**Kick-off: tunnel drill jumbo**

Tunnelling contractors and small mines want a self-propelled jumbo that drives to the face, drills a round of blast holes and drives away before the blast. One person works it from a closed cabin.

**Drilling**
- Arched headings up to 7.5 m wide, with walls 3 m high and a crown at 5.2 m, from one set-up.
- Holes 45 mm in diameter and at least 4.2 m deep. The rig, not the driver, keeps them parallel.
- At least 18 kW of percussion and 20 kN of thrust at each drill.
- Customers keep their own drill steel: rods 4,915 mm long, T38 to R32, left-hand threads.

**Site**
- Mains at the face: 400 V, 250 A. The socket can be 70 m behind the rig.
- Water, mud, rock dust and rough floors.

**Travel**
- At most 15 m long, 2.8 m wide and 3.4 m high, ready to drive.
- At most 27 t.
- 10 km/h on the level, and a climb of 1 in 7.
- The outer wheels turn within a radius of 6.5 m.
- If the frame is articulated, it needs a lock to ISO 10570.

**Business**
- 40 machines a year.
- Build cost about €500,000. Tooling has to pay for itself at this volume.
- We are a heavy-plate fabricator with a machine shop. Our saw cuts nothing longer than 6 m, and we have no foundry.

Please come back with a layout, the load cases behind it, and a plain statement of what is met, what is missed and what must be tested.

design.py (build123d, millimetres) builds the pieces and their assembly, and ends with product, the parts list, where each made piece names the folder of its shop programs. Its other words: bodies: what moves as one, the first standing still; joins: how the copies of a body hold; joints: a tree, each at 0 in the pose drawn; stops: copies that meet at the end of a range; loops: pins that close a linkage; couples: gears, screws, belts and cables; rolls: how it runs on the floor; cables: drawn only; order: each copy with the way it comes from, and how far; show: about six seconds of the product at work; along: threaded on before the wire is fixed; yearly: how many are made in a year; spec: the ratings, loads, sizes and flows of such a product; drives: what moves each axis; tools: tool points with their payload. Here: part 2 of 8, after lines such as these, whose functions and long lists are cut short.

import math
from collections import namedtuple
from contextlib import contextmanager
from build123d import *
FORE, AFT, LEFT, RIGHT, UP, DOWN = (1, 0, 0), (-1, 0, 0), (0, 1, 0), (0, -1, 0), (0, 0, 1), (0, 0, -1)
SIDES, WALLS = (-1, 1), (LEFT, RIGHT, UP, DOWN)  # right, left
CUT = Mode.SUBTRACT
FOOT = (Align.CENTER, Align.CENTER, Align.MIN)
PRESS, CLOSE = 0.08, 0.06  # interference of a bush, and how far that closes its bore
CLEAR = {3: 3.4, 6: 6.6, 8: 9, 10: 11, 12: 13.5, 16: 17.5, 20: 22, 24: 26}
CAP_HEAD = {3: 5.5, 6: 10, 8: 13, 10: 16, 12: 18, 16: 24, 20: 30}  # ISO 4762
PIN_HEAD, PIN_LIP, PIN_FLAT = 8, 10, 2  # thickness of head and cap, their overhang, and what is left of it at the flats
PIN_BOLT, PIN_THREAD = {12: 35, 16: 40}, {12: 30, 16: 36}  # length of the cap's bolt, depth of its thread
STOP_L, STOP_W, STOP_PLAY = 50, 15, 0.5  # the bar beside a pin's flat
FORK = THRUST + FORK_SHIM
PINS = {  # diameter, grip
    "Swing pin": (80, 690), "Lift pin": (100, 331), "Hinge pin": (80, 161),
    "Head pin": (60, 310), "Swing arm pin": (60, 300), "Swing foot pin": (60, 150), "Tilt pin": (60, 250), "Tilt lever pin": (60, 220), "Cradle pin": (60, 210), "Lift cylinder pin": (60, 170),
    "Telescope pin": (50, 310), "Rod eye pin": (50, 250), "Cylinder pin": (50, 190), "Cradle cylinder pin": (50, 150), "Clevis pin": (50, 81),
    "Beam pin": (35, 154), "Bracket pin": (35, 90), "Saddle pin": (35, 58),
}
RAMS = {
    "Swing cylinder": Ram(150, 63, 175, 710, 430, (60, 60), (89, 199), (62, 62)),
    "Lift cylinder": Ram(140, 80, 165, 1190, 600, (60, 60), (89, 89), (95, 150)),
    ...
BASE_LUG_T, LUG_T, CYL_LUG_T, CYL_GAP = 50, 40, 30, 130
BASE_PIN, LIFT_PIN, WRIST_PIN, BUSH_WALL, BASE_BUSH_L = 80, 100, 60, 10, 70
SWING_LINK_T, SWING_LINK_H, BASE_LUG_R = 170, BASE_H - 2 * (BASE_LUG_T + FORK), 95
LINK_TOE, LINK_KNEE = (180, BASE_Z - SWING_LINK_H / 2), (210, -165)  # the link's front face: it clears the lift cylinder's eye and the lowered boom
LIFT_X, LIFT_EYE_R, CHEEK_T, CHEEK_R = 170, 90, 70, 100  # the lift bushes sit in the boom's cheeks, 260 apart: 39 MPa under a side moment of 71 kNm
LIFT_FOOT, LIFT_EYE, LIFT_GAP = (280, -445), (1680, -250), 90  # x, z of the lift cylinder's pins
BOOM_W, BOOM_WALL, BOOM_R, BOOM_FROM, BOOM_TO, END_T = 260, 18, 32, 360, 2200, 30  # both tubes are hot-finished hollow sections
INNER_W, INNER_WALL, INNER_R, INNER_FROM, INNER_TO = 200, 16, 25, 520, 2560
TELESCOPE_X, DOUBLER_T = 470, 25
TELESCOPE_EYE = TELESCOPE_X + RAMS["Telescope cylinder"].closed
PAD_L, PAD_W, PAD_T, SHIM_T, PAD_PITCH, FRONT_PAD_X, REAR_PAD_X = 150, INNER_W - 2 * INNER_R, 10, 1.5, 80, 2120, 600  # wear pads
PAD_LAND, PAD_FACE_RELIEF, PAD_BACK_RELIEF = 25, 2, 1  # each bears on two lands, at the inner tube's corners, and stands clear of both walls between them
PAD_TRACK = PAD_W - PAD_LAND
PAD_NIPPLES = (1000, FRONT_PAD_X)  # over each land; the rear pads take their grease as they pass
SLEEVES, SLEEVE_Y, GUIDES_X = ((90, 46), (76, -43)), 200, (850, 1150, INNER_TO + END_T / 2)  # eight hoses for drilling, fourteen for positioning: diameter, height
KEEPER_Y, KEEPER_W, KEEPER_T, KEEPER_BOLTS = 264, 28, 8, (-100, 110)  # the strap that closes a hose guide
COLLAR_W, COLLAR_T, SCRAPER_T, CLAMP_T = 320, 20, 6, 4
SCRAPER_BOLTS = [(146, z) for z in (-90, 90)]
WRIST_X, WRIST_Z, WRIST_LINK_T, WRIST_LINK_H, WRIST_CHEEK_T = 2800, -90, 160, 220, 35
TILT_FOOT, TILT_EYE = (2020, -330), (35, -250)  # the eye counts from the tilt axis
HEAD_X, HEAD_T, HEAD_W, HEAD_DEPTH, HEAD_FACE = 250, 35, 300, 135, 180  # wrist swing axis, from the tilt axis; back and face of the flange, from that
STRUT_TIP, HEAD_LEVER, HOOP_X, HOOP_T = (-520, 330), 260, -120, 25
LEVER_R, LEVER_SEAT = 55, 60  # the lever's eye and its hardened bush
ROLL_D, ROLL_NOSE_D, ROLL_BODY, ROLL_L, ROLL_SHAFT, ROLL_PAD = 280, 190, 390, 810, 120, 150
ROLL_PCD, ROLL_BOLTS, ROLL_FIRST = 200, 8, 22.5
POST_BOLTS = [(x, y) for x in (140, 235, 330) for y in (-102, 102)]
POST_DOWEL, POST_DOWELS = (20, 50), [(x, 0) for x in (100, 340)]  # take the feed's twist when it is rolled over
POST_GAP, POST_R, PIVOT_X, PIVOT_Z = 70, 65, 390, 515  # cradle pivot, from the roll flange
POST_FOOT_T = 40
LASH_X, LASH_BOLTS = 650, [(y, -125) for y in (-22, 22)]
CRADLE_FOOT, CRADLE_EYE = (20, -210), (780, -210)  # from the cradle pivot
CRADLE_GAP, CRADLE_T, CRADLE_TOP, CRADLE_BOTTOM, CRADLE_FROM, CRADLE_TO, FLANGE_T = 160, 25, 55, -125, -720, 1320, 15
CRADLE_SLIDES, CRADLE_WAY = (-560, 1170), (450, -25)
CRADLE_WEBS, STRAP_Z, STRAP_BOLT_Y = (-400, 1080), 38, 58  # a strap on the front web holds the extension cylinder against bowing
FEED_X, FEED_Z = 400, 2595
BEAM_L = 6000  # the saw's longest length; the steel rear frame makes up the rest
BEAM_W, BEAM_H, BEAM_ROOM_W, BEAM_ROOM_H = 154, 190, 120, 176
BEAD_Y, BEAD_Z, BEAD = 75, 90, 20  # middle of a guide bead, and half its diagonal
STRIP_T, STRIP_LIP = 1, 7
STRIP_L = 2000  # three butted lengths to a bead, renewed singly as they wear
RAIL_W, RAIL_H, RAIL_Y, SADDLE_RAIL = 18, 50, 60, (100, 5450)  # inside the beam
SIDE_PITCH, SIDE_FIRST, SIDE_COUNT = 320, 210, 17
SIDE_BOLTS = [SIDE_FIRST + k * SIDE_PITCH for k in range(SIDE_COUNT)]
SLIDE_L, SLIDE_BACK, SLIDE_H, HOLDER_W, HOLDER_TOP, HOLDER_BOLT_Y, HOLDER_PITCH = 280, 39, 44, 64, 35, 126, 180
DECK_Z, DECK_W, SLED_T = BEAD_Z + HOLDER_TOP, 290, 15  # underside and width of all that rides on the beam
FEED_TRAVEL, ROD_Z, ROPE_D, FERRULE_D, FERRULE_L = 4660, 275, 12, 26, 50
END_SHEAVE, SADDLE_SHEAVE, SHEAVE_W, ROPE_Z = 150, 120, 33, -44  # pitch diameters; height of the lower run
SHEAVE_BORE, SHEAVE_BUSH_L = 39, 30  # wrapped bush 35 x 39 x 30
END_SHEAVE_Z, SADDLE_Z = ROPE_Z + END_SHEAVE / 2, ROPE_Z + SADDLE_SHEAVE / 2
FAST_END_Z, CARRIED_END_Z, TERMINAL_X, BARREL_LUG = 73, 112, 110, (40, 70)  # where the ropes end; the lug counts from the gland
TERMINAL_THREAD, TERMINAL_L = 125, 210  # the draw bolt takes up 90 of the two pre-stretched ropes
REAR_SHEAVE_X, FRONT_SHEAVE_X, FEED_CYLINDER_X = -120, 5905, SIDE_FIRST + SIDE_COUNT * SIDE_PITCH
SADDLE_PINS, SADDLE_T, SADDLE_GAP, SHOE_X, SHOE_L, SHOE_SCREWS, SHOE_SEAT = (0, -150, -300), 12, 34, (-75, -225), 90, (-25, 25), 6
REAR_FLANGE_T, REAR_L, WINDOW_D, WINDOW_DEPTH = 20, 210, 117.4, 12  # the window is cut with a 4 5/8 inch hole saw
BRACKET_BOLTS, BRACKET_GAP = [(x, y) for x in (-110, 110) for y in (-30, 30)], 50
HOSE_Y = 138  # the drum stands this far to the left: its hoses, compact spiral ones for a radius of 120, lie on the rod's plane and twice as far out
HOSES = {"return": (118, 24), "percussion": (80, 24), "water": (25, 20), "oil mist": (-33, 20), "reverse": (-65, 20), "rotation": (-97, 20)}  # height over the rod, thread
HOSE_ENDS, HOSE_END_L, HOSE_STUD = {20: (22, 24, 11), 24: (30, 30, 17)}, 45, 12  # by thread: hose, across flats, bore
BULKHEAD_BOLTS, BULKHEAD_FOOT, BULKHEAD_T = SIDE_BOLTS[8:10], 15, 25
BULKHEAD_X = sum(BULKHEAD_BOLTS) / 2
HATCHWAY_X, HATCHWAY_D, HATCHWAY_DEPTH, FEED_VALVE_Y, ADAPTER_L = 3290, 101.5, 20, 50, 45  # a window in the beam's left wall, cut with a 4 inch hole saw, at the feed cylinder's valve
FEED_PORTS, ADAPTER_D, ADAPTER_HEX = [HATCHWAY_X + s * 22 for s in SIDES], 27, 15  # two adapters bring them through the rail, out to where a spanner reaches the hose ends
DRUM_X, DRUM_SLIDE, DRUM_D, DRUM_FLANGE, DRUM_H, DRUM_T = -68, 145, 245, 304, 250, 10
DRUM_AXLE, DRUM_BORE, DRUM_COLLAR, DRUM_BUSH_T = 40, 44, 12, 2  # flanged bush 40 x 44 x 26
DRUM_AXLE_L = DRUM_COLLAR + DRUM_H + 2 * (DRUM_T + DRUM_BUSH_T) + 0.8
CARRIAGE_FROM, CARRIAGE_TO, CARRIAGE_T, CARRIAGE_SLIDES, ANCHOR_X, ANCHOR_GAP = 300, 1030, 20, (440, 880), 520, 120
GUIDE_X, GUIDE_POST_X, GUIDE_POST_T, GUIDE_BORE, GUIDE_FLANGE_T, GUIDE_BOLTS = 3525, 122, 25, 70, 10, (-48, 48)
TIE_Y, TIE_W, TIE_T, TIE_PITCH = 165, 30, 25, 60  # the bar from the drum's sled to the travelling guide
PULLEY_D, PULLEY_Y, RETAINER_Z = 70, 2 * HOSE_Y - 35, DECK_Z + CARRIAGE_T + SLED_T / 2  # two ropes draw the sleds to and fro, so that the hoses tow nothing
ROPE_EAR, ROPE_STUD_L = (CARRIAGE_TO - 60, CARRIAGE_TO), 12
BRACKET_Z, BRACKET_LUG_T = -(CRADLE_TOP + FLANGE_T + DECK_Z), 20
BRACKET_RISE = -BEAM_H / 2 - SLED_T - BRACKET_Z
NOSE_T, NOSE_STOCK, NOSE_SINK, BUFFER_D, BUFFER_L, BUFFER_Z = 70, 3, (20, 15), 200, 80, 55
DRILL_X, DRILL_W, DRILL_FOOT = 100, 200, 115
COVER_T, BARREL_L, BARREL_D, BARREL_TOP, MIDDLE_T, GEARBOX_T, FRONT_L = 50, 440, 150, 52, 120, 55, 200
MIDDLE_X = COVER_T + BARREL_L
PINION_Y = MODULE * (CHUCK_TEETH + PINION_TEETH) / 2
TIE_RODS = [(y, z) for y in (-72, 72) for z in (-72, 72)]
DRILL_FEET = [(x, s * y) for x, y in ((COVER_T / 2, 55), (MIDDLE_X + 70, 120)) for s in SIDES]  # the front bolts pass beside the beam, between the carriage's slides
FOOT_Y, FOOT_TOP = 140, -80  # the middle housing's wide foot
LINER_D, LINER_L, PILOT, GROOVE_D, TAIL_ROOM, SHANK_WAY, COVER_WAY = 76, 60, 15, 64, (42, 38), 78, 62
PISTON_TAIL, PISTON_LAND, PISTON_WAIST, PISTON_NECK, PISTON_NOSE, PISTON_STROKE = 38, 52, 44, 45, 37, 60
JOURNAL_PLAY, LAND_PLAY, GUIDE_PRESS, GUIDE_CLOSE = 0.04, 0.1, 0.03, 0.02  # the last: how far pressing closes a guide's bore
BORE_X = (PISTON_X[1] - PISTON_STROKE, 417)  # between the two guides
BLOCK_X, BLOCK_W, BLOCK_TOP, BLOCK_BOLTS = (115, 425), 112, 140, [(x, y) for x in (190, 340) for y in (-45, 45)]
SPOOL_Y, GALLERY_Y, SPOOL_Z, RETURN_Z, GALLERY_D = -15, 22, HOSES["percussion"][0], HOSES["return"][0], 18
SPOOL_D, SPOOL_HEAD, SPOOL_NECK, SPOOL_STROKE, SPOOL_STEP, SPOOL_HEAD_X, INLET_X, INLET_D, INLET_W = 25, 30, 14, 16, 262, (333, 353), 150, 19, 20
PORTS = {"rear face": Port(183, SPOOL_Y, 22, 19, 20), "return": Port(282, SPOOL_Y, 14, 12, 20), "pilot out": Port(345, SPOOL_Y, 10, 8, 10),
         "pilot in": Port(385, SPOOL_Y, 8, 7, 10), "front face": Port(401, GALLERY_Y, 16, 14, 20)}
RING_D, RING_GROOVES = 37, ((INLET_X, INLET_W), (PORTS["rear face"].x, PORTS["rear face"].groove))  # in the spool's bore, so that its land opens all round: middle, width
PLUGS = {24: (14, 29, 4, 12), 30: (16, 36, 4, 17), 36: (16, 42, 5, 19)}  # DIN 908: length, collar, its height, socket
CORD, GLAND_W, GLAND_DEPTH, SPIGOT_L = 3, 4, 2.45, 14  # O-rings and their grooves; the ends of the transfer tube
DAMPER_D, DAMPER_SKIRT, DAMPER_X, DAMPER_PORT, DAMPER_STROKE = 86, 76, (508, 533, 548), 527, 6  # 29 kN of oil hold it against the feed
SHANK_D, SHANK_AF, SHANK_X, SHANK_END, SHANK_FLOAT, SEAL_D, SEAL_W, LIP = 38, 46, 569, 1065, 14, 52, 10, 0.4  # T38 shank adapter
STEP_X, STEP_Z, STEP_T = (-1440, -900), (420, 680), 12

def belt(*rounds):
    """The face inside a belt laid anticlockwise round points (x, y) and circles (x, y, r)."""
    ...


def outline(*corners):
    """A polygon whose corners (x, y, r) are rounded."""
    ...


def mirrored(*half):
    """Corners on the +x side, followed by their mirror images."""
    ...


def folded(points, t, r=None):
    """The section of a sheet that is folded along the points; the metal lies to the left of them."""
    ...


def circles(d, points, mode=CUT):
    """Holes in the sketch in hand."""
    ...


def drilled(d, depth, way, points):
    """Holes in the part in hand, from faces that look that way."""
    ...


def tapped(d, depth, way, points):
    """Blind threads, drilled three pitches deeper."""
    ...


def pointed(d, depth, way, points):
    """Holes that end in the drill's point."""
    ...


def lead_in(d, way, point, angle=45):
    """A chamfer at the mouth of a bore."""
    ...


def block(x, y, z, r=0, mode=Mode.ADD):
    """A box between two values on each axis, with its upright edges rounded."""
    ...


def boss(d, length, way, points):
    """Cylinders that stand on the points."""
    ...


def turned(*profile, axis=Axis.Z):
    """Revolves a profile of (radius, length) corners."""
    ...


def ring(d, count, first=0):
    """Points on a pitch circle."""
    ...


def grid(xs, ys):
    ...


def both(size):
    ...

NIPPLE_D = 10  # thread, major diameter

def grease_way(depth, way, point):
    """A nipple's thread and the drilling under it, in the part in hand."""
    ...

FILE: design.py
def make_lift_foot():
    """The inboard one lengthens the root of the lower arm."""
    toe, rise = Vector(LINK_TOE), Vector(LINK_KNEE) - Vector(LINK_TOE)
    with BuildPart() as p:
        with BuildSketch(Plane.XZ):
            add(belt(tuple(toe + rise * 0.6)[:2], LINK_TOE, (*LIFT_FOOT, 68)))
            circles(60, [LIFT_FOOT])
        extrude(amount=LUG_T / 2, both=True)
    return p.part


def wall_pair(x, way, reach, pitch):
    return [Vector(way) * reach + Vector(way).cross(Vector(FORE)) * side + (x, 0, 0) for side in both(pitch / 2)]


def pad_bolts(x, way, reach):
    """Side by side on a wall; their tips stand in the pad's holes."""
    return wall_pair(x, way, reach, PAD_PITCH)


def make_outer_tube():
    length = BOOM_TO - BOOM_FROM
    with BuildPart() as p:
        with BuildSketch(Plane.YZ):
            RectangleRounded(BOOM_W, BOOM_W, BOOM_R)
            RectangleRounded(BOOM_W - 2 * BOOM_WALL, BOOM_W - 2 * BOOM_WALL, BOOM_R - BOOM_WALL, mode=CUT)
        extrude(amount=length)
        drilled(50, BOOM_W, LEFT, [(TELESCOPE_X - BOOM_FROM, BOOM_W / 2, 0)])
        drilled(44, BOOM_WALL, UP, [(TELESCOPE_X - BOOM_FROM, 0, BOOM_W / 2)])  # hoses of the telescope cylinder
        for way in (LEFT, UP):
            drilled(12, BOOM_W, way, pad_bolts(FRONT_PAD_X - BOOM_FROM, way, BOOM_W / 2))
        for x, way in grid(PAD_NIPPLES, WALLS):
            for point in wall_pair(x - BOOM_FROM, way, BOOM_W / 2, PAD_TRACK):
                grease_way(BOOM_WALL, way, point)
    return p.part


def make_boom_end():
    with BuildPart() as p:
        with BuildSketch(Plane.YZ):
            RectangleRounded(SWING_LINK_T + 2 * (FORK + CHEEK_T + 10), BOOM_W + 40, 30)
        extrude(amount=-END_T)
    return p.part


def make_boom_cheek():
    root = BOOM_FROM - END_T - LIFT_X
    with BuildPart() as p:
        with BuildSketch(Plane.XZ):
            add(belt((0, 0, CHEEK_R), (root, -115), (root, 115)))
            Circle(LIFT_PIN / 2 + BUSH_WALL, mode=CUT)
        extrude(amount=CHEEK_T / 2, both=True)
        grease_way(CHEEK_R - 10, AFT, (-CHEEK_R, 0, 0))
    return p.part


def make_rear_doubler():
    with BuildPart() as p:
        with BuildSketch(Plane.XZ):
            with Locations((110, 0)):
                RectangleRounded(390, 190, 20)
            Circle(25, mode=CUT)
        extrude(amount=DOUBLER_T / 2, both=True)
    return p.part


def make_front_doubler():
    with BuildPart() as p:
        with BuildSketch(Plane.XZ):
            add(outline(*[(z, x, *r) for x, z, *r in mirrored((95, 720, 20), (95, 130, 60), (0, 0, 30))]))
            circles(100, [(260, 0)])
            with Locations((510, 0)):
                SlotOverall(170, 70, mode=CUT)
        extrude(amount=FLANGE_T / 2, both=True)
    return p.part


def make_lift_lug():
    rise = -BOOM_W / 2 - LIFT_EYE[1]
    with BuildPart() as p:
        with BuildSketch(Plane.XZ):
            add(belt((0, 0, 68), (265, rise - 15), (265, rise), (-68, rise)))
            Circle(30, mode=CUT)
        extrude(amount=LUG_T / 2, both=True)
    return p.part


def make_boom_collar():
    with BuildPart() as p:
        with BuildSketch(Plane.YZ):
            RectangleRounded(COLLAR_W + 10, COLLAR_W - 10, 40)
            RectangleRounded(BOOM_W + 0.4, BOOM_W + 0.4, BOOM_R, mode=CUT)
            circles(8, [(s * y, z) for y, z in SCRAPER_BOLTS for s in SIDES])
        extrude(amount=-COLLAR_T)
    return p.part


def scraper_half(gap, t):
    with BuildPart() as p:
        with BuildSketch(Plane.YZ):
            RectangleRounded(COLLAR_W, COLLAR_W - 40, 40)
            RectangleRounded(INNER_W + 2 * gap, INNER_W + 2 * gap, INNER_R + gap, mode=CUT)
            split(bisect_by=Plane.YZ.offset(0.5))
            circles(CLEAR[8], SCRAPER_BOLTS)
        extrude(amount=t)
    return p.part


def make_scraper():
    """One half of the wiper round the inner tube."""
    return scraper_half(0.2, SCRAPER_T)


def make_scraper_clamp():
    return scraper_half(8, CLAMP_T)


def pad(t):
    with BuildPart() as p:
        Box(PAD_L, PAD_W, t, align=FOOT)
        drilled(CLEAR[12], t, UP, [(0, y, t) for y in both(PAD_PITCH / 2)])
        drilled(NIPPLE_D - 1, t, UP, [(0, y, t) for y in both(PAD_TRACK / 2)])  # hold grease
    return p.part


def make_wear_pad():
    """The web between the lands only takes the bolts' tips. The deeper relief is on the sliding face."""
    with BuildPart() as p:
        add(pad(PAD_T))
        for z in ((0, PAD_BACK_RELIEF), (PAD_T - PAD_FACE_RELIEF, PAD_T)):
            block(both(PAD_L / 2), both(PAD_W / 2 - PAD_LAND), z, mode=CUT)
    return p.part


def make_pad_shim():
    """Chosen to leave 0.5 of play."""
    return pad(SHIM_T)


def make_inner_tube():
    with BuildPart() as p:
        with BuildSketch(Plane.YZ):
            RectangleRounded(INNER_W, INNER_W, INNER_R)
            RectangleRounded(INNER_W - 2 * INNER_WALL, INNER_W - 2 * INNER_WALL, INNER_R - INNER_WALL, mode=CUT)
        extrude(amount=INNER_TO - INNER_FROM)
        drilled(50, INNER_W, LEFT, [(TELESCOPE_EYE - INNER_FROM, INNER_W / 2, 0)])
        for way in (LEFT, UP):
            drilled(12, INNER_W, way, pad_bolts(REAR_PAD_X - INNER_FROM, way, INNER_W / 2))
    return p.part


def make_hose_guide():
    """Open, so that hoses with their ends on can be laid in. Two stand on the outer tube, and one inboard of the wrist."""
    (thick, high), (thin, low) = SLEEVES
    root, top, floor = BOOM_W / 2, KEEPER_Y + KEEPER_W / 2, SLEEVE_Y - thick / 2 - 3
    (a, b), (left, right) = (low - thin / 2 - 3, high + thick / 2 + 3), (z + k * 16 for z, k in zip(KEEPER_BOLTS, SIDES))
    with BuildPart() as p:
        with BuildSketch(Plane.YZ):
            add(outline((root, -95), (root + 40, left, 30), (top, left, 10), (top, a, 10), (floor, a, 40), (floor, b, 45), (top, b, 10), (top, right, 10), (root + 40, right, 30), (root, 95)))
            circles(8, [(KEEPER_Y, z) for z in KEEPER_BOLTS])
        extrude(amount=STEP_T / 2, both=True)
    return p.part


def make_hose_keeper():
    with BuildPart() as p:
        with BuildSketch(Plane.YZ.offset(STEP_T / 2)):
            add(belt(*[(KEEPER_Y, z, KEEPER_W / 2) for z in KEEPER_BOLTS]))
            circles(CLEAR[8], [(KEEPER_Y, z) for z in KEEPER_BOLTS])
        extrude(amount=KEEPER_T)
    return p.part


def make_pin_boss():
    with BuildPart() as p:
        with BuildSketch(Plane.XZ):
            Circle(65)
            Circle(25, mode=CUT)
        extrude(amount=DOUBLER_T / 2, both=True)
    return p.part


def make_wrist_plate():
    with BuildPart() as p:
        with BuildSketch(Plane.YZ):
            with Locations((0, -20)):
                RectangleRounded(BOOM_W, 300, 12)
        extrude(amount=END_T)
    return p.part


def make_wrist_cheek():
    root = INNER_TO + END_T - WRIST_X
    with BuildPart() as p:
        with BuildSketch(Plane.XZ):
            add(belt((0, 0, 80), (root + 60, 200), (root, 200), (root, -60)))
            Circle(WRIST_PIN / 2, mode=CUT)
            circles(45, [(root + 75, 130)])  # for a shackle
        extrude(amount=WRIST_CHEEK_T / 2, both=True)
    return p.part


def make_tilt_foot():
    """Reaches back under the outer tube, and carries the tilt cylinder."""
    x, z = TILT_FOOT
    with BuildPart() as p:
        with BuildSketch(Plane.XZ):
            add(belt((0, 0, 55), (INNER_TO - x, -170 - z), (INNER_TO - x, -INNER_W / 2 - z), (270, -INNER_W / 2 - z), (230, -165 - z), (100, -165 - z)))
            Circle(25, mode=CUT)
        extrude(amount=CYL_LUG_T / 2, both=True)
    return p.part


WRIST_NIPPLES = [((-80, 0, 0), AFT), ((HEAD_X, -WRIST_LINK_T / 2, 0), RIGHT), ((HEAD_X, WRIST_LINK_T / 2, 0), LEFT)]


def make_wrist_link():
    h, seat = WRIST_LINK_H / 2, WRIST_PIN + 2 * BUSH_WALL
    with BuildPart() as p:
        with BuildSketch(Plane.XZ):
            add(belt((0, 0, 80), (20, -170), (150, -170), (150, -h), (HEAD_X + 75, -h), (HEAD_X + 75, h), (60, h)))
            Circle(seat / 2, mode=CUT)
        extrude(amount=WRIST_LINK_T / 2, both=True)
        drilled(seat, WRIST_LINK_H, UP, [(HEAD_X, 0, h)])
        for point, way in WRIST_NIPPLES:
            grease_way(80, way, point)
    return p.part


def make_tilt_lever():
    with BuildPart() as p:
        with BuildSketch(Plane.XZ):
            add(belt((*TILT_EYE, 60), (146, -170), (146, -100), (25, -100)))
            circles(60, [TILT_EYE])
        extrude(amount=CYL_LUG_T / 2, both=True)
    return p.part


def make_wrist_strut():
    side = WRIST_LINK_T / 2
    with BuildPart() as p:
        with BuildSketch():
            add(belt((100, side), (260, side), (180, 300), (HOOP_X, 340), (*STRUT_TIP, 52), (HOOP_X, 175), (60, 165), (100, 135)))
            circles(50, [STRUT_TIP])
        extrude(amount=CYL_LUG_T / 2, both=True)
    return p.part


def make_wrist_hoop():
    """Ties the two struts together, round the cylinder."""
    inside = CYL_GAP / 2 + CYL_LUG_T
    with BuildPart() as p:
        with BuildSketch(Plane.YZ):
            add(outline((180, -inside), (180, -190, 20), (430, -190, 150), (430, 190, 150), (180, 190, 20), (180, inside), (385, inside, 40), (385, -inside, 40)))
        extrude(amount=HOOP_T / 2, both=True)
    return p.part


def make_head_plate():
    with BuildPart() as p:
        with BuildSketch():
            add(belt((0, 0, 85), (HEAD_DEPTH, 10 - HEAD_W / 2), (HEAD_DEPTH, HEAD_W / 2 - 10)))
            Circle(WRIST_PIN / 2, mode=CUT)
        extrude(amount=HEAD_T / 2, both=True)
    return p.part


def make_head_flange():
    with BuildPart() as p:
        with BuildSketch(Plane.YZ):
            RectangleRounded(HEAD_W, HEAD_W + 30, 15)
            circles(CLEAR[20], ring(ROLL_PCD, ROLL_BOLTS, ROLL_FIRST))
        extrude(amount=HEAD_DEPTH - HEAD_FACE)
    return p.part


def make_head_lever():
    with BuildPart() as p:
        with BuildSketch():
            add(belt((0, HEAD_LEVER, LEVER_R), (20, 150), (HEAD_DEPTH, 20), (HEAD_DEPTH, HEAD_W / 2), (HEAD_FACE, HEAD_W / 2), (HEAD_FACE, 185)))
            circles(LEVER_SEAT, [(0, HEAD_LEVER)])
            circles(10, [(HEAD_DEPTH, HEAD_W / 2)])  # clears the flange's edge
        extrude(amount=LUG_T / 2, both=True)
        grease_way(LEVER_R - 10, LEFT, (0, HEAD_LEVER + LEVER_R, 0))
    return p.part


def make_roll_shaft():
    r = ROLL_SHAFT / 2
    with BuildPart() as p:
        turned((0, 0), (120, 0), (120, 40), (r, 40), (r, ROLL_L - 90), (r + 15, ROLL_L - 90), (r + 15, ROLL_L - 40), (0, ROLL_L - 40), axis=Axis.X)
        tapped(20, 32, AFT, [(0, y, z) for y, z in ring(ROLL_PCD, ROLL_BOLTS, ROLL_FIRST)])
    return p.part


def make_roll_housing():
    r, big, small = ROLL_SHAFT / 2 + 0.05, ROLL_D / 2, ROLL_NOSE_D / 2
    with BuildPart() as p:
        block((70, 370), both(130), (80, ROLL_PAD), 15)
        turned((r, 40.1), (big - 12, 40.1), (big, 52), (big, ROLL_BODY - 10), (big - 10, ROLL_BODY), (small, ROLL_BODY), (small, ROLL_L - 40), (small - 3, ROLL_L - 37),
               (small, ROLL_L - 34), (small, ROLL_L - 10), (small - 10, ROLL_L), (0, ROLL_L), (0, ROLL_L - 39), (r + 16, ROLL_L - 39), (r + 16, ROLL_L - 90.1), (r, ROLL_L - 90.1), axis=Axis.X)
        block((560, 740), both(45), (small - 12, 155), 8)  # double counterbalance valve
        boss(24, 25, LEFT, [(x, 45, 125) for x in (600, 700)])
        boss(24, 25, RIGHT, [(x, -45, 125) for x in (600, 700)])
        block((LASH_X - 30, LASH_X), both(42), (12 - small, -145))
        tapped(20, 32, UP, [(x, y, ROLL_PAD) for x, y in POST_BOLTS])
        drilled(POST_DOWEL[0], POST_DOWEL[1] / 2, UP, [(x, y, ROLL_PAD) for x, y in POST_DOWELS])
        drilled(12, 30, FORE, [(LASH_X, y, z) for y, z in LASH_BOLTS])
    return p.part


def make_lashing_eye():
    with BuildPart() as p:
        with BuildSketch(Plane.YZ):
            add(belt((0, -320, 60), (0, -250, 75), (42, -170), (42, -105), (-42, -105), (-42, -170), (0, -250, 75)))
            circles(CLEAR[12], LASH_BOLTS)
            circles(76, [(0, -245)])
            circles(44, [(0, -330)])
        extrude(amount=FLANGE_T)
    return p.part


def make_post_foot():
    with BuildPart() as p:
        with BuildSketch():
            with Locations((220, 0)):
                RectangleRounded(300, 264, 15)
            circles(CLEAR[20], POST_BOLTS)
            circles(POST_DOWEL[0], POST_DOWELS)
        extrude(amount=POST_FOOT_T)
    return p.part


def make_post_cheek():
    root = ROLL_PAD + POST_FOOT_T - PIVOT_Z
    with BuildPart() as p:
        with BuildSketch(Plane.XZ):
            add(belt((0, 0, POST_R), (-230, -170), (-290, root), (-30, root), (*CRADLE_FOOT, 58), (POST_R, -40)))
            Circle(WRIST_PIN / 2 + BUSH_WALL, mode=CUT)
            circles(50, [CRADLE_FOOT])
        extrude(amount=LUG_T / 2, both=True)
        grease_way(POST_R, FORE, (POST_R, 0, 0))
    return p.part


def make_post_core():
    """Welded between the cheeks all round, so that the post takes the twist of a feed that is rolled over as one block."""
    root = ROLL_PAD + POST_FOOT_T - PIVOT_Z
    with BuildPart() as p:
        with BuildSketch(Plane.XZ):
            add(outline((-272, root), (-48, root), (-48, -150, 30), (10, -120, 10), (10, -70, 10), (-120, -70, 20), (-214, -178, 30)))
        extrude(amount=POST_GAP / 2, both=True)
    return p.part


def make_cradle_side():
    with BuildPart() as p:
        with BuildSketch(Plane.XZ):
            add(outline((CRADLE_FROM, CRADLE_TOP), (CRADLE_FROM, 10, 20), (-430, CRADLE_BOTTOM, 60), (1130, CRADLE_BOTTOM, 30), (CRADLE_TO, 30), (CRADLE_TO, CRADLE_TOP)))
            Circle(WRIST_PIN / 2, mode=CUT)
            circles(36, [CRADLE_WAY, (-450, -10)])  # hose ways
        extrude(amount=CRADLE_T / 2, both=True)
    return p.part


def make_cradle_doubler():
    with BuildPart() as p:
        with BuildSketch(Plane.XZ):
            with Locations((CRADLE_WAY[0], CRADLE_WAY[1])):
                SlotOverall(780, 100)
                Circle(18, mode=CUT)
        extrude(amount=STEP_T / 2, both=True)
    return p.part


def make_cradle_flange():
    """Drawn for the left side, about the cradle's centre plane."""
    with BuildPart() as p:
        with BuildSketch():
            add(outline((CRADLE_FROM, CRADLE_GAP / 2), (CRADLE_TO, CRADLE_GAP / 2), (CRADLE_TO, DECK_W / 2, 15), (CRADLE_FROM, DECK_W / 2, 15)))
            circles(CLEAR[12], [(x + dx, HOLDER_BOLT_Y) for x in CRADLE_SLIDES for dx in both(HOLDER_PITCH / 2)])
        extrude(amount=FLANGE_T / 2, both=True)
    return p.part


def make_cradle_floor():
    with BuildPart() as p:
        Box(540, CRADLE_GAP, FLANGE_T, align=FOOT)
    return p.part


def make_cradle_web():
    """The notch carries the extension cylinder, and the slot under it passes its pipe."""
    half, notch = CRADLE_GAP / 2, RAMS["Extension cylinder"].tube / 2 + 0.2
    with BuildPart() as p:
        with BuildSketch(Plane.YZ):
            add(outline(*mirrored((half, CRADLE_BOTTOM + FLANGE_T), (half, STRAP_Z), (notch, STRAP_Z), (notch, 0))))
            Circle(notch, mode=CUT)
            SlotOverall(2 * (notch + 27), 28, rotation=90, mode=CUT)
        extrude(amount=CRADLE_T / 2, both=True)
        tapped(10, 22, UP, [(0, y, STRAP_Z) for y in both(STRAP_BOLT_Y)])
    return p.part


def make_cylinder_strap():
    with BuildPart() as p:
        block(both(15), both(STRAP_BOLT_Y + 17), (0, FLANGE_T))
        drilled(CLEAR[10], FLANGE_T, UP, [(0, y, FLANGE_T) for y in both(STRAP_BOLT_Y)])
    return p.part


def make_cradle_lug():
    rise = CRADLE_BOTTOM - CRADLE_EYE[1]
    with BuildPart() as p:
        with BuildSketch(Plane.XZ):
            add(belt((0, 0, 58), (320, rise - 12), (320, rise), (-58, rise)))
            Circle(25, mode=CUT)
        extrude(amount=LUG_T / 2, both=True)
    return p.part


# ---------------------------------------------------------------- feed
def beam_corners():
    """Outside and inside of the extrusion: a box with four diamond beads, and a groove in each side wall."""
    y, z, b, w, h = BEAD_Y, BEAD_Z, BEAD, BEAM_W / 2, BEAM_H / 2
    outside = [(w, 52), (y - 9, 63), (y - 9, z - b + 9), (y - 1.5, z - b + 1.5), (y + 1.5, z - b + 1.5), (y + b - 1.5, z - 1.5), (y + b - 1.5, z + 1.5), (y + 1.5, z + b - 1.5), (y - 1.5, z + b - 1.5), (y - b + 5, h)]
    inside = [(RAIL_Y + RAIL_W / 2, RAIL_H / 2 + 2), (BEAM_ROOM_W / 2, RAIL_H / 2 + 4), (BEAM_ROOM_W / 2, 52), (56, 60), (56, BEAM_ROOM_H / 2 - 5), (51, BEAM_ROOM_H / 2)]
    return [mirrored(*[(a, -c) for a, c in quarter[::-1]], *quarter) for quarter in (outside, inside)]


BEADS = grid(both(BEAD_Y), both(BEAD_Z))
BRACKET_X = WRIST_X + HEAD_X + HEAD_FACE + PIVOT_X + RAMS["Extension cylinder"].closed - FEED_X
BEAM_PINS = [(Vector(FEED_CYLINDER_X, 0, SADDLE_Z), Vector(UP)), (Vector(FRONT_SHEAVE_X, 0, END_SHEAVE_Z), Vector(-12, 0, 5) / 13)]  # and the way to the screw whose head stops each
BEAM_STOP = PINS["Beam pin"][0] / 2 + PIN_FLAT + STOP_PLAY + CAP_HEAD[8] / 2


def make_feed_beam():
    outside, inside = beam_corners()
    with BuildPart() as p:
        with BuildSketch(Plane.YZ):
            add(outline(*outside))
            add(outline(*inside), mode=CUT)
        extrude(amount=BEAM_L)
        drilled(CLEAR[16], BEAM_W, LEFT, [(x, BEAM_W / 2, 0) for x in SIDE_BOLTS])
        drilled(35, BEAM_W, LEFT, [pin + (0, BEAM_W / 2, 0) for pin, _ in BEAM_PINS])
        drilled(8, BEAM_W, LEFT, [pin + root * BEAM_STOP + (0, BEAM_W / 2, 0) for pin, root in BEAM_PINS])
        pointed(WINDOW_D, WINDOW_DEPTH, UP, [(FRONT_SHEAVE_X, 0, BEAM_H / 2)])  # the front sheave looks through
        drilled(CLEAR[12], 10, DOWN, [(BRACKET_X + x, y, -BEAM_H / 2) for x, y in BRACKET_BOLTS])
        pointed(HATCHWAY_D, HATCHWAY_DEPTH, LEFT, [(HATCHWAY_X, BEAM_W / 2, 0)])
        for x, way in ((0, AFT), (BEAM_L, FORE)):
            tapped(12, 32, way, [(x, y, z) for y, z in BEADS])
    return p.part


def make_guide_strip():
    """Hooks round a bead, whose tip lies between +y and +z."""
    a = (BEAD + 0.1) / math.sqrt(2)
    with BuildPart() as p:
        with BuildSketch(Plane.YZ):
            add(folded([(-a, a - STRIP_LIP), (-a, a), (a, a), (a, -a), (a - STRIP_LIP, -a)], STRIP_T))
        extrude(amount=STRIP_L / 2, both=True)
    return p.part


def make_saddle_rail():
    with BuildPart() as p:
        block(SADDLE_RAIL, both(RAIL_W / 2), both(RAIL_H / 2))
        drilled(16, RAIL_W, LEFT, [(x, RAIL_W / 2, 0) for x in SIDE_BOLTS])
        drilled(ADAPTER_D + 3, RAIL_W, LEFT, [(x, RAIL_W / 2, 0) for x in FEED_PORTS])
    return p.part


def make_port_adapter():
    bore = HOSE_ENDS[20][2]
    with BuildPart() as p:
        with BuildSketch(Plane.XY.offset(ADAPTER_L)):
            RegularPolygon(ADAPTER_D / 2, 6, major_radius=False)
        extrude(amount=-ADAPTER_HEX)
        boss(ADAPTER_D - 0.5, ADAPTER_L, UP, [(0, 0, 0)])
        boss(20, HOSE_STUD, DOWN, [(0, 0, 0)])
        drilled(20, HOSE_STUD + 2, UP, [(0, 0, ADAPTER_L)])
        drilled(bore, HOSE_STUD + ADAPTER_L, UP, [(0, 0, ADAPTER_L)])
    return p.part


def slide_corners():
    tip, h = BEAD + 0.3 + STRIP_T * math.sqrt(2), SLIDE_H / 2
    return [(5, 5 - tip), (5, -h), (SLIDE_BACK, -h), (SLIDE_BACK, h), (5, h), (5, tip - 5), (tip, 0)]


def holder_corners():
    h = SLIDE_H / 2 + 0.1
    return [(10, -h), (10, -h - 8), (12, -h - 10), (HOLDER_W - 6, -h - 10), (HOLDER_W, -h - 4), (HOLDER_W, HOLDER_TOP), (10, HOLDER_TOP), (10, h), (SLIDE_BACK, h), (SLIDE_BACK, -h)]


def make_slide_piece():
    with BuildPart() as p:
        with BuildSketch(Plane.YZ):
            add(outline(*slide_corners()))
        extrude(amount=SLIDE_L / 2, both=True)
        drilled(6, SLIDE_BACK, LEFT, [(0, SLIDE_BACK, 0)])
    return p.part


def make_slide_holder():
    with BuildPart() as p:
        with BuildSketch(Plane.YZ):
            add(outline(*holder_corners()))
        extrude(amount=SLIDE_L / 2, both=True)
        drilled(CLEAR[6], HOLDER_W - SLIDE_BACK, LEFT, [(0, HOLDER_W, 0)])
        tapped(12, 25, UP, [(x, HOLDER_BOLT_Y - BEAD_Y, HOLDER_TOP) for x in both(HOLDER_PITCH / 2)])
    return p.part


def holder_bolts(*middles):
    return [(x + dx, y) for x in middles for dx in both(HOLDER_PITCH / 2) for y in both(HOLDER_BOLT_Y)]


def sheave(pitch):
    r, w, groove = pitch / 2, SHEAVE_W / 2, ROPE_D / 2 + 0.5
    with BuildPart() as p:
        turned((SHEAVE_BORE / 2, -w), (r + 4, -w), (r + 5, 1 - w), (r + 5, w - 1), (r + 4, w), (SHEAVE_BORE / 2, w))
        Torus(r + 0.5, groove, mode=CUT)
        with BuildSketch(Plane.XY.offset(-groove)):
            Circle(r + 10)
            Circle(r + 0.5, mode=CUT)
        extrude(amount=2 * groove, mode=CUT)
    return p.part


def make_end_sheave():
    return sheave(END_SHEAVE)


def make_saddle_sheave():
    return sheave(SADDLE_SHEAVE)


def make_sheave_bush():
    with BuildPart() as p:
        Cylinder((SHEAVE_BORE + PRESS) / 2, SHEAVE_BUSH_L)
        Cylinder(PINS["Saddle pin"][0] / 2, SHEAVE_BUSH_L, mode=CUT)
    return p.part


def make_sheave_spacer():
    with BuildPart() as p:
        with BuildSketch():
            Circle(23)
            Circle(18, mode=CUT)
        extrude(amount=(BEAM_ROOM_W - SADDLE_GAP) / 2 - 1.5)
    return p.part


def make_saddle_plate():
    with BuildPart() as p:
        with BuildSketch(Plane.XZ):
            add(belt((SADDLE_PINS[0], 0, 45), (SADDLE_PINS[1], 0, 55), (SADDLE_PINS[2], 0, 55), (SADDLE_PINS[1], 0, 55)))
            circles(35, [(x, 0) for x in SADDLE_PINS])
            circles(8, [(x + dx, -SADDLE_Z) for x, dx in grid(SHOE_X, SHOE_SCREWS)])
        extrude(amount=SADDLE_T / 2, both=True)
    return p.part


def make_saddle_shoe():
    """Runs on a saddle rail; its back lies on y = 0."""
    back = SADDLE_GAP / 2 + SADDLE_T
    with BuildPart() as p:
        block(both(SHOE_L / 2), (0, BEAM_ROOM_W / 2 - 1 - back), both(RAIL_H / 2 + 12))
        block(both(SHOE_L), (RAIL_Y - RAIL_W / 2 - 0.3 - back, BEAM_W), both(RAIL_H / 2 + 0.3), mode=CUT)
        drilled(CLEAR[8], BEAM_W, LEFT, [(x, BEAM_W, 0) for x in SHOE_SCREWS])
        drilled(15, BEAM_W, LEFT, [(x, BEAM_W + SHOE_SEAT, 0) for x in SHOE_SCREWS])
    return p.part


def make_rear_flange():
    with BuildPart() as p:
        with BuildSketch(Plane.YZ):
            add(outline(*mirrored((97, -112, 15), (97, 112, 15), (10, 112), (10, 96, 5))))
            circles(CLEAR[12], BEADS)
            circles(26, [(0, ROPE_Z)])
            circles(CLEAR[16], [(0, FAST_END_Z)])  # the draw bolt that tensions both ropes
        extrude(amount=-REAR_FLANGE_T)
    return p.part


def make_rear_cheek():
    with BuildPart() as p:
        with BuildSketch(Plane.XZ):
            with Locations((-(REAR_L + REAR_FLANGE_T) / 2, 0)):
                Rectangle(REAR_L - REAR_FLANGE_T, 144)
            circles(35, [(REAR_SHEAVE_X, END_SHEAVE_Z)])
        extrude(amount=SLED_T / 2, both=True)
    return p.part


def make_rear_guard():
    with BuildPart() as p:
        with BuildSketch(Plane.YZ):
            with Locations((0, -10)):
                RectangleRounded(210, 260, 20)
            circles(32, BEADS)  # for the socket wrench
        extrude(amount=-SLED_T)
    return p.part


def make_bracket_plate():
    with BuildPart() as p:
        with BuildSketch():
            RectangleRounded(270, 104, 10)
            circles(CLEAR[12], BRACKET_BOLTS)
        extrude(amount=-SLED_T)
    return p.part


def make_bracket_lug():
    with BuildPart() as p:
        with BuildSketch(Plane.XZ):
            add(belt((0, 0, 38), (85, BRACKET_RISE - 25), (85, BRACKET_RISE), (-85, BRACKET_RISE), (-85, BRACKET_RISE - 25)))
            Circle(17.5, mode=CUT)
        extrude(amount=BRACKET_LUG_T / 2, both=True)
    return p.part


def make_nut_plate():
    with BuildPart() as p:
        with BuildSketch():
            RectangleRounded(270, 96, 10)
            circles(12, BRACKET_BOLTS)
        extrude(amount=SLED_T)
    return p.part

def tie_ear(x):
    """Takes the tie bar and a pulley, in the sketch in hand."""
    with Locations((x, TIE_Y - 10)):
        RectangleRounded(TIE_PITCH + 40, 56, 10)
    add(belt((x, PULLEY_Y, 25), (x - 40, TIE_Y), (x + 40, TIE_Y)))
    circles(10, [(x, PULLEY_Y), *((x + dx, TIE_Y) for dx in both(TIE_PITCH / 2))])


def make_tie_bar():
    with BuildPart() as p:
        block((DRUM_SLIDE - TIE_PITCH, GUIDE_X + TIE_PITCH), both(TIE_W / 2), (0, -TIE_T))
        drilled(CLEAR[10], TIE_T, UP, [(x + dx, 0, 0) for x in (DRUM_SLIDE, GUIDE_X) for dx in both(TIE_PITCH / 2)])
    return p.part


def make_drum_sled():
    with BuildPart() as p:
        with BuildSketch():
            front, w = DRUM_SLIDE + SLIDE_L / 2, DECK_W / 2
            add(outline((-10, -w, 30), (front, -w, 10), (front, -75, 10), (90, -75, 20), (90, 75, 20), (front, 75, 10), (front, w, 10), (20, w, 20),
                        (DRUM_X + 40, HOSE_Y + 45, 30), (DRUM_X - 50, HOSE_Y + 45, 40), (DRUM_X - 50, 40, 60)))
            tie_ear(DRUM_SLIDE)
            circles(CLEAR[12], holder_bolts(DRUM_SLIDE))
            circles(CLEAR[12], [(DRUM_X, HOSE_Y)])
        extrude(amount=SLED_T)
    return p.part


def make_drum_axle():
    r, top = (DRUM_AXLE - 0.05) / 2, DRUM_AXLE_L
    with BuildPart() as p:
        turned((0, 0), (34, 0), (35, 1), (35, DRUM_COLLAR), (r, DRUM_COLLAR), (r, top - 2), (r - 1, top), (0, top))
        tapped(12, PIN_THREAD[12], DOWN, [(0, 0, 0)])
        tapped(12, PIN_THREAD[12], UP, [(0, 0, top)])
    return p.part


def make_drum_bush():
    seat = (DRUM_BORE + PRESS) / 2
    with BuildPart() as p:
        turned((DRUM_AXLE / 2, -24), (seat, -24), (seat, 0), (26.5, 0), (26.5, DRUM_BUSH_T), (DRUM_AXLE / 2, DRUM_BUSH_T))
    return p.part


def make_drum_flange():
    with BuildPart() as p:
        with BuildSketch():
            Circle(DRUM_FLANGE / 2)
            Circle(DRUM_BORE / 2, mode=CUT)
            circles(40, ring(130, 4))
        extrude(amount=DRUM_T)
    return p.part


def make_drum_tube():
    with BuildPart() as p:
        with BuildSketch():
            Circle(DRUM_D / 2)
            Circle(DRUM_D / 2 - 4, mode=CUT)
        extrude(amount=DRUM_H)
    return p.part


def make_bulkhead_foot():
    with BuildPart() as p:
        with BuildSketch(Plane.XZ.offset(-BEAM_W / 2)):
            RectangleRounded(SIDE_PITCH + 60, 96, 15)
            circles(CLEAR[16], [(x - BULKHEAD_X, 0) for x in BULKHEAD_BOLTS])
        extrude(amount=-BULKHEAD_FOOT)
    return p.part


def make_hose_bulkhead():
    """The drill's hoses end here, half way along the feed."""
    root, y = BEAM_W / 2 + BULKHEAD_FOOT, 2 * HOSE_Y
    with BuildPart() as p:
        with BuildSketch(Plane.YZ):
            add(outline((root, -40), (y + 30, -40, 80), (y + 30, ROD_Z + RETURN_Z + 30, 25), (y - 30, ROD_Z + RETURN_Z + 30, 25), (y - 30, 40, 40), (root, 40)))
            for z, thread in HOSES.values():
                circles(thread, [(y, ROD_Z + z)])
            circles(8, [(y, RETAINER_Z)])
        extrude(amount=BULKHEAD_T / 2, both=True)
    return p.part


def hose_end(thread):
    """Crimped on its hose; the stud points down."""
    hose, flats, bore = HOSE_ENDS[thread]
    with BuildPart() as p:
        with BuildSketch():
            RegularPolygon(flats / 2, 6, major_radius=False)
        extrude(amount=10)
        boss(thread, HOSE_STUD, DOWN, [(0, 0, 0)])
        boss(hose + 4, HOSE_END_L - 10, UP, [(0, 0, 10)])
        drilled(bore, HOSE_STUD + HOSE_END_L, UP, [(0, 0, HOSE_END_L)])
    return p.part


def make_small_hose_end():
    return hose_end(20)


def make_large_hose_end():
    return hose_end(24)


def make_carriage_plate():
    with BuildPart() as p:
        with BuildSketch():
            with Locations(((CARRIAGE_FROM + CARRIAGE_TO) / 2, 0)):
                RectangleRounded(CARRIAGE_TO - CARRIAGE_FROM, DECK_W, 15)
            circles(CLEAR[12], holder_bolts(*CARRIAGE_SLIDES))
            circles(CLEAR[16], [(DRILL_X + x, y) for x, y in DRILL_FEET[2:]])
        extrude(amount=CARRIAGE_T)
    return p.part


def make_drill_plate():
    """Its fork passes the travelling guide at the end of the stroke."""
    with BuildPart() as p:
        with BuildSketch():
            add(outline(*[(x, y, *r) for y, x, *r in mirrored((105, DRILL_X - 5, 15), (105, CARRIAGE_FROM - 25), (DECK_W / 2, CARRIAGE_FROM + 15, 20), (DECK_W / 2, CARRIAGE_TO, 15),
                                                              (105, CARRIAGE_TO), (105, BEAM_L - FEED_TRAVEL, 10), (66, BEAM_L - FEED_TRAVEL, 10), (66, 1100, 30))]))
            add(outline((ROPE_EAR[0], 100), (ROPE_EAR[1], 100), (ROPE_EAR[1], PULLEY_Y - 20, 5), (ROPE_EAR[0], PULLEY_Y - 20, 5)))
            circles(CLEAR[12], holder_bolts(*CARRIAGE_SLIDES))
            circles(CLEAR[16], [(DRILL_X + x, y) for x, y in DRILL_FEET])
        extrude(amount=SLED_T)
        for x, way in zip(ROPE_EAR, (AFT, FORE)):
            tapped(8, 18, way, [(x, PULLEY_Y - PULLEY_D / 2, SLED_T / 2)])
    return p.part


def make_rope_anchor():
    """A fork under the carriage; the beam keeps the ferrule in it."""
    low, slot = CARRIED_END_Z - FERRULE_D / 2 - DECK_Z, ROPE_D / 2 + 0.5
    with BuildPart() as p:
        with BuildSketch(Plane.YZ):
            add(outline(*mirrored((45, 0), (25, low, 3), (slot, low), (slot, CARRIED_END_Z + slot - DECK_Z, slot - 0.5))))
        extrude(amount=CARRIAGE_T / 2, both=True)
    return p.part


def make_rope_ferrule():
    with BuildPart() as p:
        boss(FERRULE_D, FERRULE_L, UP, [(0, 0, 0)])
    return p.part


def make_rope_terminal():
    """Its square end lies under the beam's roof, and can't turn."""
    with BuildPart() as p:
        block(both(14), both(14), (0, TERMINAL_THREAD + 5), 3)
        boss(FERRULE_D, TERMINAL_L, UP, [(0, 0, 0)])
        drilled(16, TERMINAL_THREAD, DOWN, [(0, 0, 0)])
    return p.part


def make_rope_stud():
    with BuildPart() as p:
        boss(8, ROPE_STUD_L, DOWN, [(0, 0, 0)])
        boss(12, 50, UP, [(0, 0, 0)])
    return p.part


def make_pulley_stud():
    with BuildPart() as p:
        turned((0, -14), (5, -14), (5, 0), (11, 0), (11, 5), (7.5, 5), (7.5, 20), (11, 20), (11, 25), (0, 25))
    return p.part


def make_pulley():
    r = PULLEY_D / 2
    with BuildPart() as p:
        turned((7.55, 5.1), (r + 4, 5.1), (r + 4, 7), (r - 3, 10), (r - 3, 15), (r + 4, 18), (r + 4, 19.9), (7.55, 19.9))
    return p.part


def make_guide_sled():
    with BuildPart() as p:
        with BuildSketch():
            RectangleRounded(SLIDE_L, DECK_W, 15)
            tie_ear(0)
            circles(CLEAR[12], holder_bolts(0))
        extrude(amount=SLED_T)
    return p.part


def make_guide_post():
    foot = DECK_Z + SLED_T - ROD_Z
    with BuildPart() as p:
        with BuildSketch(Plane.YZ):
            add(belt((0, 0, 62), (-60, foot), (60, foot)))
            Circle(GUIDE_BORE / 2, mode=CUT)
            circles(22, [(y, -80) for y in both(28)])
            circles(8, [(0, z) for z in GUIDE_BOLTS])
        extrude(amount=GUIDE_POST_T / 2, both=True)
    return p.part


def make_rod_guide():
    r, bore = (GUIDE_BORE - 0.3) / 2, 21
    with BuildPart() as p:
        turned((bore + 2, -GUIDE_POST_T), (r - 1, -GUIDE_POST_T), (r, 1 - GUIDE_POST_T), (r, 0), (60, 0), (60, GUIDE_FLANGE_T), (bore + 2, GUIDE_FLANGE_T), (bore, GUIDE_FLANGE_T - 2), (bore, 2 - GUIDE_POST_T))
        drilled(CLEAR[8], GUIDE_FLANGE_T, UP, [(x, 0, GUIDE_FLANGE_T) for x in GUIDE_BOLTS])
    return p.part


def nose_casting():
    with BuildPart() as p:
        with BuildSketch(Plane.YZ.offset(-NOSE_STOCK)):
            add(outline(*mirrored((85, -122, 20), (118, -85, 25), (118, 125, 70), (62, 195, 30), (88, 240, 25), (88, 345, 55))))
        extrude(amount=NOSE_T + 2 * NOSE_STOCK)
        draft(p.faces().sort_by(Axis.X)[1:-1], Plane.YZ.offset(-NOSE_STOCK), 2)
        fillet(p.faces().sort_by(Axis.X)[-1].edges(), 12)
    return p.part


def make_nose_piece():
    with BuildPart() as p:
        add(nose_casting())
        split(bisect_by=Plane.YZ)
        split(bisect_by=Plane.YZ.offset(NOSE_T), keep=Keep.BOTTOM)
        drilled(GUIDE_BORE, NOSE_T, FORE, [(NOSE_T, 0, ROD_Z)])
        drilled(CLEAR[12], NOSE_T, FORE, [(NOSE_T, y, z) for y, z in BEADS])
        drilled(*NOSE_SINK, FORE, [(NOSE_T, y, z) for y, z in BEADS])
        tapped(20, 40, FORE, [(NOSE_T, 0, BUFFER_Z)])
        tapped(8, 18, FORE, [(NOSE_T, 0, ROD_Z + z) for z in GUIDE_BOLTS])
    return p.part


def make_nose_buffer():
    r = BUFFER_D / 2
    with BuildPart() as p:
        turned((0, -35), (10, -35), (10, 0), (r, 0), (r, BUFFER_L, 25), (0, BUFFER_L), axis=Axis.X)
    return p.part


# ---------------------------------------------------------------- rock drill
def housing_outline(wide_foot=False):
    """Square with a flat foot; the lobe holds the pinion."""
    w, lobe = DRILL_W / 2, PINION_Y + 60
    foot = [(-w, FOOT_TOP, 12), (-FOOT_Y, FOOT_TOP, 10), (-FOOT_Y, -DRILL_FOOT, 4), (FOOT_Y, -DRILL_FOOT, 4), (lobe, -65, 30)] if wide_foot else [
        (-w, -DRILL_FOOT, 10), (w, -DRILL_FOOT, 10), (w, -85, 12), (lobe, -85, 50)]
    return outline(*foot, (lobe, w, 70), (-w, w, 30))


def make_back_cover():
    """Hoses pass through its two notches."""
    w = DRILL_W / 2
    with BuildPart() as p:
        with BuildSketch(Plane.YZ):
            add(outline(*mirrored((39, -80, 12), (39, -DRILL_FOOT, 4), (w, -DRILL_FOOT, 10), (w, w, 30), (50, w, 8), (50, BARREL_TOP + 6, 12))))
            circles(CLEAR[16], TIE_RODS)
            Circle(8, mode=CUT)
        extrude(amount=COVER_T)
        drilled(LINER_D, PILOT, FORE, [(COVER_T, 0, 0)])
        drilled(*TAIL_ROOM, FORE, [(COVER_T, 0, 0)])
        tapped(16, 27, DOWN, [(x, y, -DRILL_FOOT) for x, y in DRILL_FEET[:2]])
    return p.part


def make_breather():
    """Vents the room behind the piston's tail."""
    with BuildPart() as p:
        with BuildSketch():
            RegularPolygon(11, 6, major_radius=False)
        extrude(amount=10)
        boss(16, 11, DOWN, [(0, 0, 0)])
        drilled(11, 21, UP, [(0, 0, 10)])
    return p.part


def make_drill_cylinder():
    r, seat, bore = BARREL_D / 2, LINER_D / 2, PISTON_LAND / 2
    grooves = [corner for port in PORTS.values() for x, radii in ((port.x - port.groove / 2, (bore, GROOVE_D / 2)), (port.x + port.groove / 2, (GROOVE_D / 2, bore))) for corner in grid(radii, [x])]
    with BuildPart() as p:
        turned((seat, MIDDLE_X - 3), (seat + 1, MIDDLE_X), (r - 1, MIDDLE_X), (r, MIDDLE_X - 1), (r, COVER_T + 1), (r - 1, COVER_T), (seat + 1, COVER_T), (seat, COVER_T + 3),
               (seat, BORE_X[0]), (bore, BORE_X[0]), *grooves, (bore, BORE_X[1]), (seat, BORE_X[1]), axis=Axis.X)
        split(bisect_by=Plane.XY.offset(BARREL_TOP), keep=Keep.BOTTOM)
        for port in PORTS.values():
            drilled(port.d, BARREL_TOP - 5, UP, [(port.x, port.y, BARREL_TOP)])
        tapped(10, 15, UP, [(x, y, BARREL_TOP) for x, y in BLOCK_BOLTS])
    return p.part


Drilling = namedtuple("Drilling", "at way d depth")
VALVE_THREADS = [Drilling((BLOCK_X[0], SPOOL_Y, SPOOL_Z), AFT, 30, 18), Drilling((BLOCK_X[1], SPOOL_Y, SPOOL_Z), FORE, 36, 18), Drilling((INLET_X, BLOCK_W / 2, SPOOL_Z), LEFT, 24, 16),
                 Drilling((BLOCK_X[0], GALLERY_Y, SPOOL_Z), AFT, 24, 14), Drilling((BLOCK_X[0], SPOOL_Y, RETURN_Z), AFT, 24, 14),
                 *(Drilling((PORTS[name].x, PORTS[name].y, BLOCK_TOP), UP, 24, 12) for name in ("return", "front face"))]  # three plugs, two hoses, two accumulators
VALVE_BORES = [Drilling((BLOCK_X[1], SPOOL_Y, SPOOL_Z), FORE, SPOOL_D, BLOCK_X[1] - BLOCK_X[0] - 15), Drilling((BLOCK_X[1], SPOOL_Y, SPOOL_Z), FORE, SPOOL_HEAD, BLOCK_X[1] - SPOOL_STEP),
               Drilling((BLOCK_X[1], GALLERY_Y, SPOOL_Z), FORE, GALLERY_D, 160)]
VALVE_WAYS = [Drilling((BLOCK_X[0], GALLERY_Y, SPOOL_Z), AFT, GALLERY_D, 160), Drilling((BLOCK_X[0], SPOOL_Y, RETURN_Z), AFT, GALLERY_D, PORTS["return"].x - BLOCK_X[0] + 15),
              Drilling((INLET_X, BLOCK_W / 2, SPOOL_Z), LEFT, INLET_D, BLOCK_W / 2 - SPOOL_Y),
              *(Drilling((port.x, port.y, BARREL_TOP), DOWN, 16 if name == "return" else port.d, (BLOCK_TOP if name in ("return", "front face") else SPOOL_Z) - BARREL_TOP) for name, port in PORTS.items())]


def make_valve_block():
    """The spool's bore lies beside the pressure gallery and under the return gallery."""
    with BuildPart() as p:
        block(BLOCK_X, both(BLOCK_W / 2), (BARREL_TOP, BLOCK_TOP))
        for at, way, d, depth in VALVE_THREADS:
            drilled(d, depth, way, [at])
            pointed(d - 1.5, depth + 4, way, [at])
        for at, way, d, depth in VALVE_BORES + VALVE_WAYS:
            pointed(d, depth, way, [at])
        for x, width in RING_GROOVES:
            drilled(RING_D, width, AFT, [(x - width / 2, SPOOL_Y, SPOOL_Z)])
        lead_in(GALLERY_D, FORE, VALVE_BORES[2].at)
        for port in PORTS.values():
            drilled(port.ring + 2 * CORD, GLAND_DEPTH, DOWN, [(port.x, port.y, BARREL_TOP)])
        drilled(CLEAR[10], BLOCK_TOP, UP, [(x, y, BLOCK_TOP) for x, y in BLOCK_BOLTS])
    return p.part


def make_spool():
    """Drawn forward, where it drains the piston's rear face. Each land laps by half the stroke.
    Over the last 4 each way it traps oil that brakes it: the head covers its outlet, and the collar enters the bore behind the inlet."""
    land, head, neck, lap = (SPOOL_D - 0.03) / 2, (SPOOL_HEAD - 0.03) / 2, SPOOL_NECK / 2, SPOOL_STROKE / 2
    rear, front, inlet = BLOCK_X[0] + PLUGS[30][0] + SPOOL_STROKE, BLOCK_X[1] - PLUGS[36][0], INLET_X + INLET_W / 2
    collar = [(neck, inlet - lap), (SPOOL_D / 2 - 0.2, inlet - lap), (SPOOL_D / 2 - 0.2, inlet)]
    lands = ((land, inlet, inlet + lap), (land, SPOOL_STEP + lap, SPOOL_STEP + lap + 10), (head, *SPOOL_HEAD_X))
    with BuildPart() as p:
        turned((0, rear), (neck, rear), *collar, *[corner for r, a, b in lands for corner in ((neck, a), (r, a), (r, b), (neck, b))][1:], (neck, front), (0, front), axis=Axis.X)
    return p.part


def gland(r, x, width=GLAND_W, depth=GLAND_DEPTH):
    """The corners of an O-ring's groove in a profile."""
    return (r, x - width / 2), (r - depth, x - width / 2), (r - depth, x + width / 2), (r, x + width / 2)


def make_o_ring(bore, cord):
    with BuildPart() as p:
        Torus((bore + cord) / 2, cord / 2)
    return p.part


TUBE_L = MIDDLE_X - BLOCK_X[1] + 2 * SPIGOT_L
TUBE_RINGS = (6, TUBE_L - 6)


def make_transfer_tube():
    """Takes oil from the valve block to the damper."""
    r, a, b = (GALLERY_D - 0.06) / 2, SPIGOT_L + 0.5, TUBE_L - SPIGOT_L - 0.5
    rear, front = (gland(r, x, 2.7, 1.6) for x in TUBE_RINGS)
    with BuildPart() as p:
        turned((5, 0), (r - 0.5, 0), (r, 1), *rear, (r, a), (12, a), (12, b), (r, b), *front, (r, TUBE_L - 1), (r - 0.5, TUBE_L), (5, TUBE_L), axis=Axis.X)
    return p.part


SLIP, LINER_RING = 0.04, 10


def liner(length, inside, pressed=False):
    """A sleeve in the drill's bore; inside lists its corners from the far end. One that is pressed in has an O-ring near x = 0."""
    r = (LINER_D + (GUIDE_PRESS if pressed else -SLIP)) / 2
    with BuildPart() as p:
        turned((r - 1, 0), (r, 1), *gland(r, LINER_RING) * pressed, (r, length - 1), (r - 1, length), *inside, axis=Axis.X)
    return p.part


def piston_guide(bore):
    """The seal's seat is at the far end, away from the oil. The bore is drawn as it is before pressing."""
    r, seat = (bore + GUIDE_CLOSE) / 2, bore / 2 + 5
    return liner(LINER_L, [(seat, LINER_L), (seat, LINER_L - SEAL_W - 0.5), (r, LINER_L - SEAL_W - 0.5), (r, 0)], True)


def make_rear_piston_guide():
    return piston_guide(PISTON_TAIL)


def make_front_piston_guide():
    return piston_guide(PISTON_NECK)


def make_seal_retainer():
    """Also centres the back cover."""
    length = BORE_X[0] - LINER_L - COVER_T + PILOT - 0.2
    return liner(length, [(PISTON_TAIL / 2 + 0.2, length), (PISTON_TAIL / 2 + 0.2, 0)])


SLEEVE_X, SLEEVE_STEP = (BORE_X[1] + LINER_L + 0.1, DAMPER_X[2]), DAMPER_PORT - 5
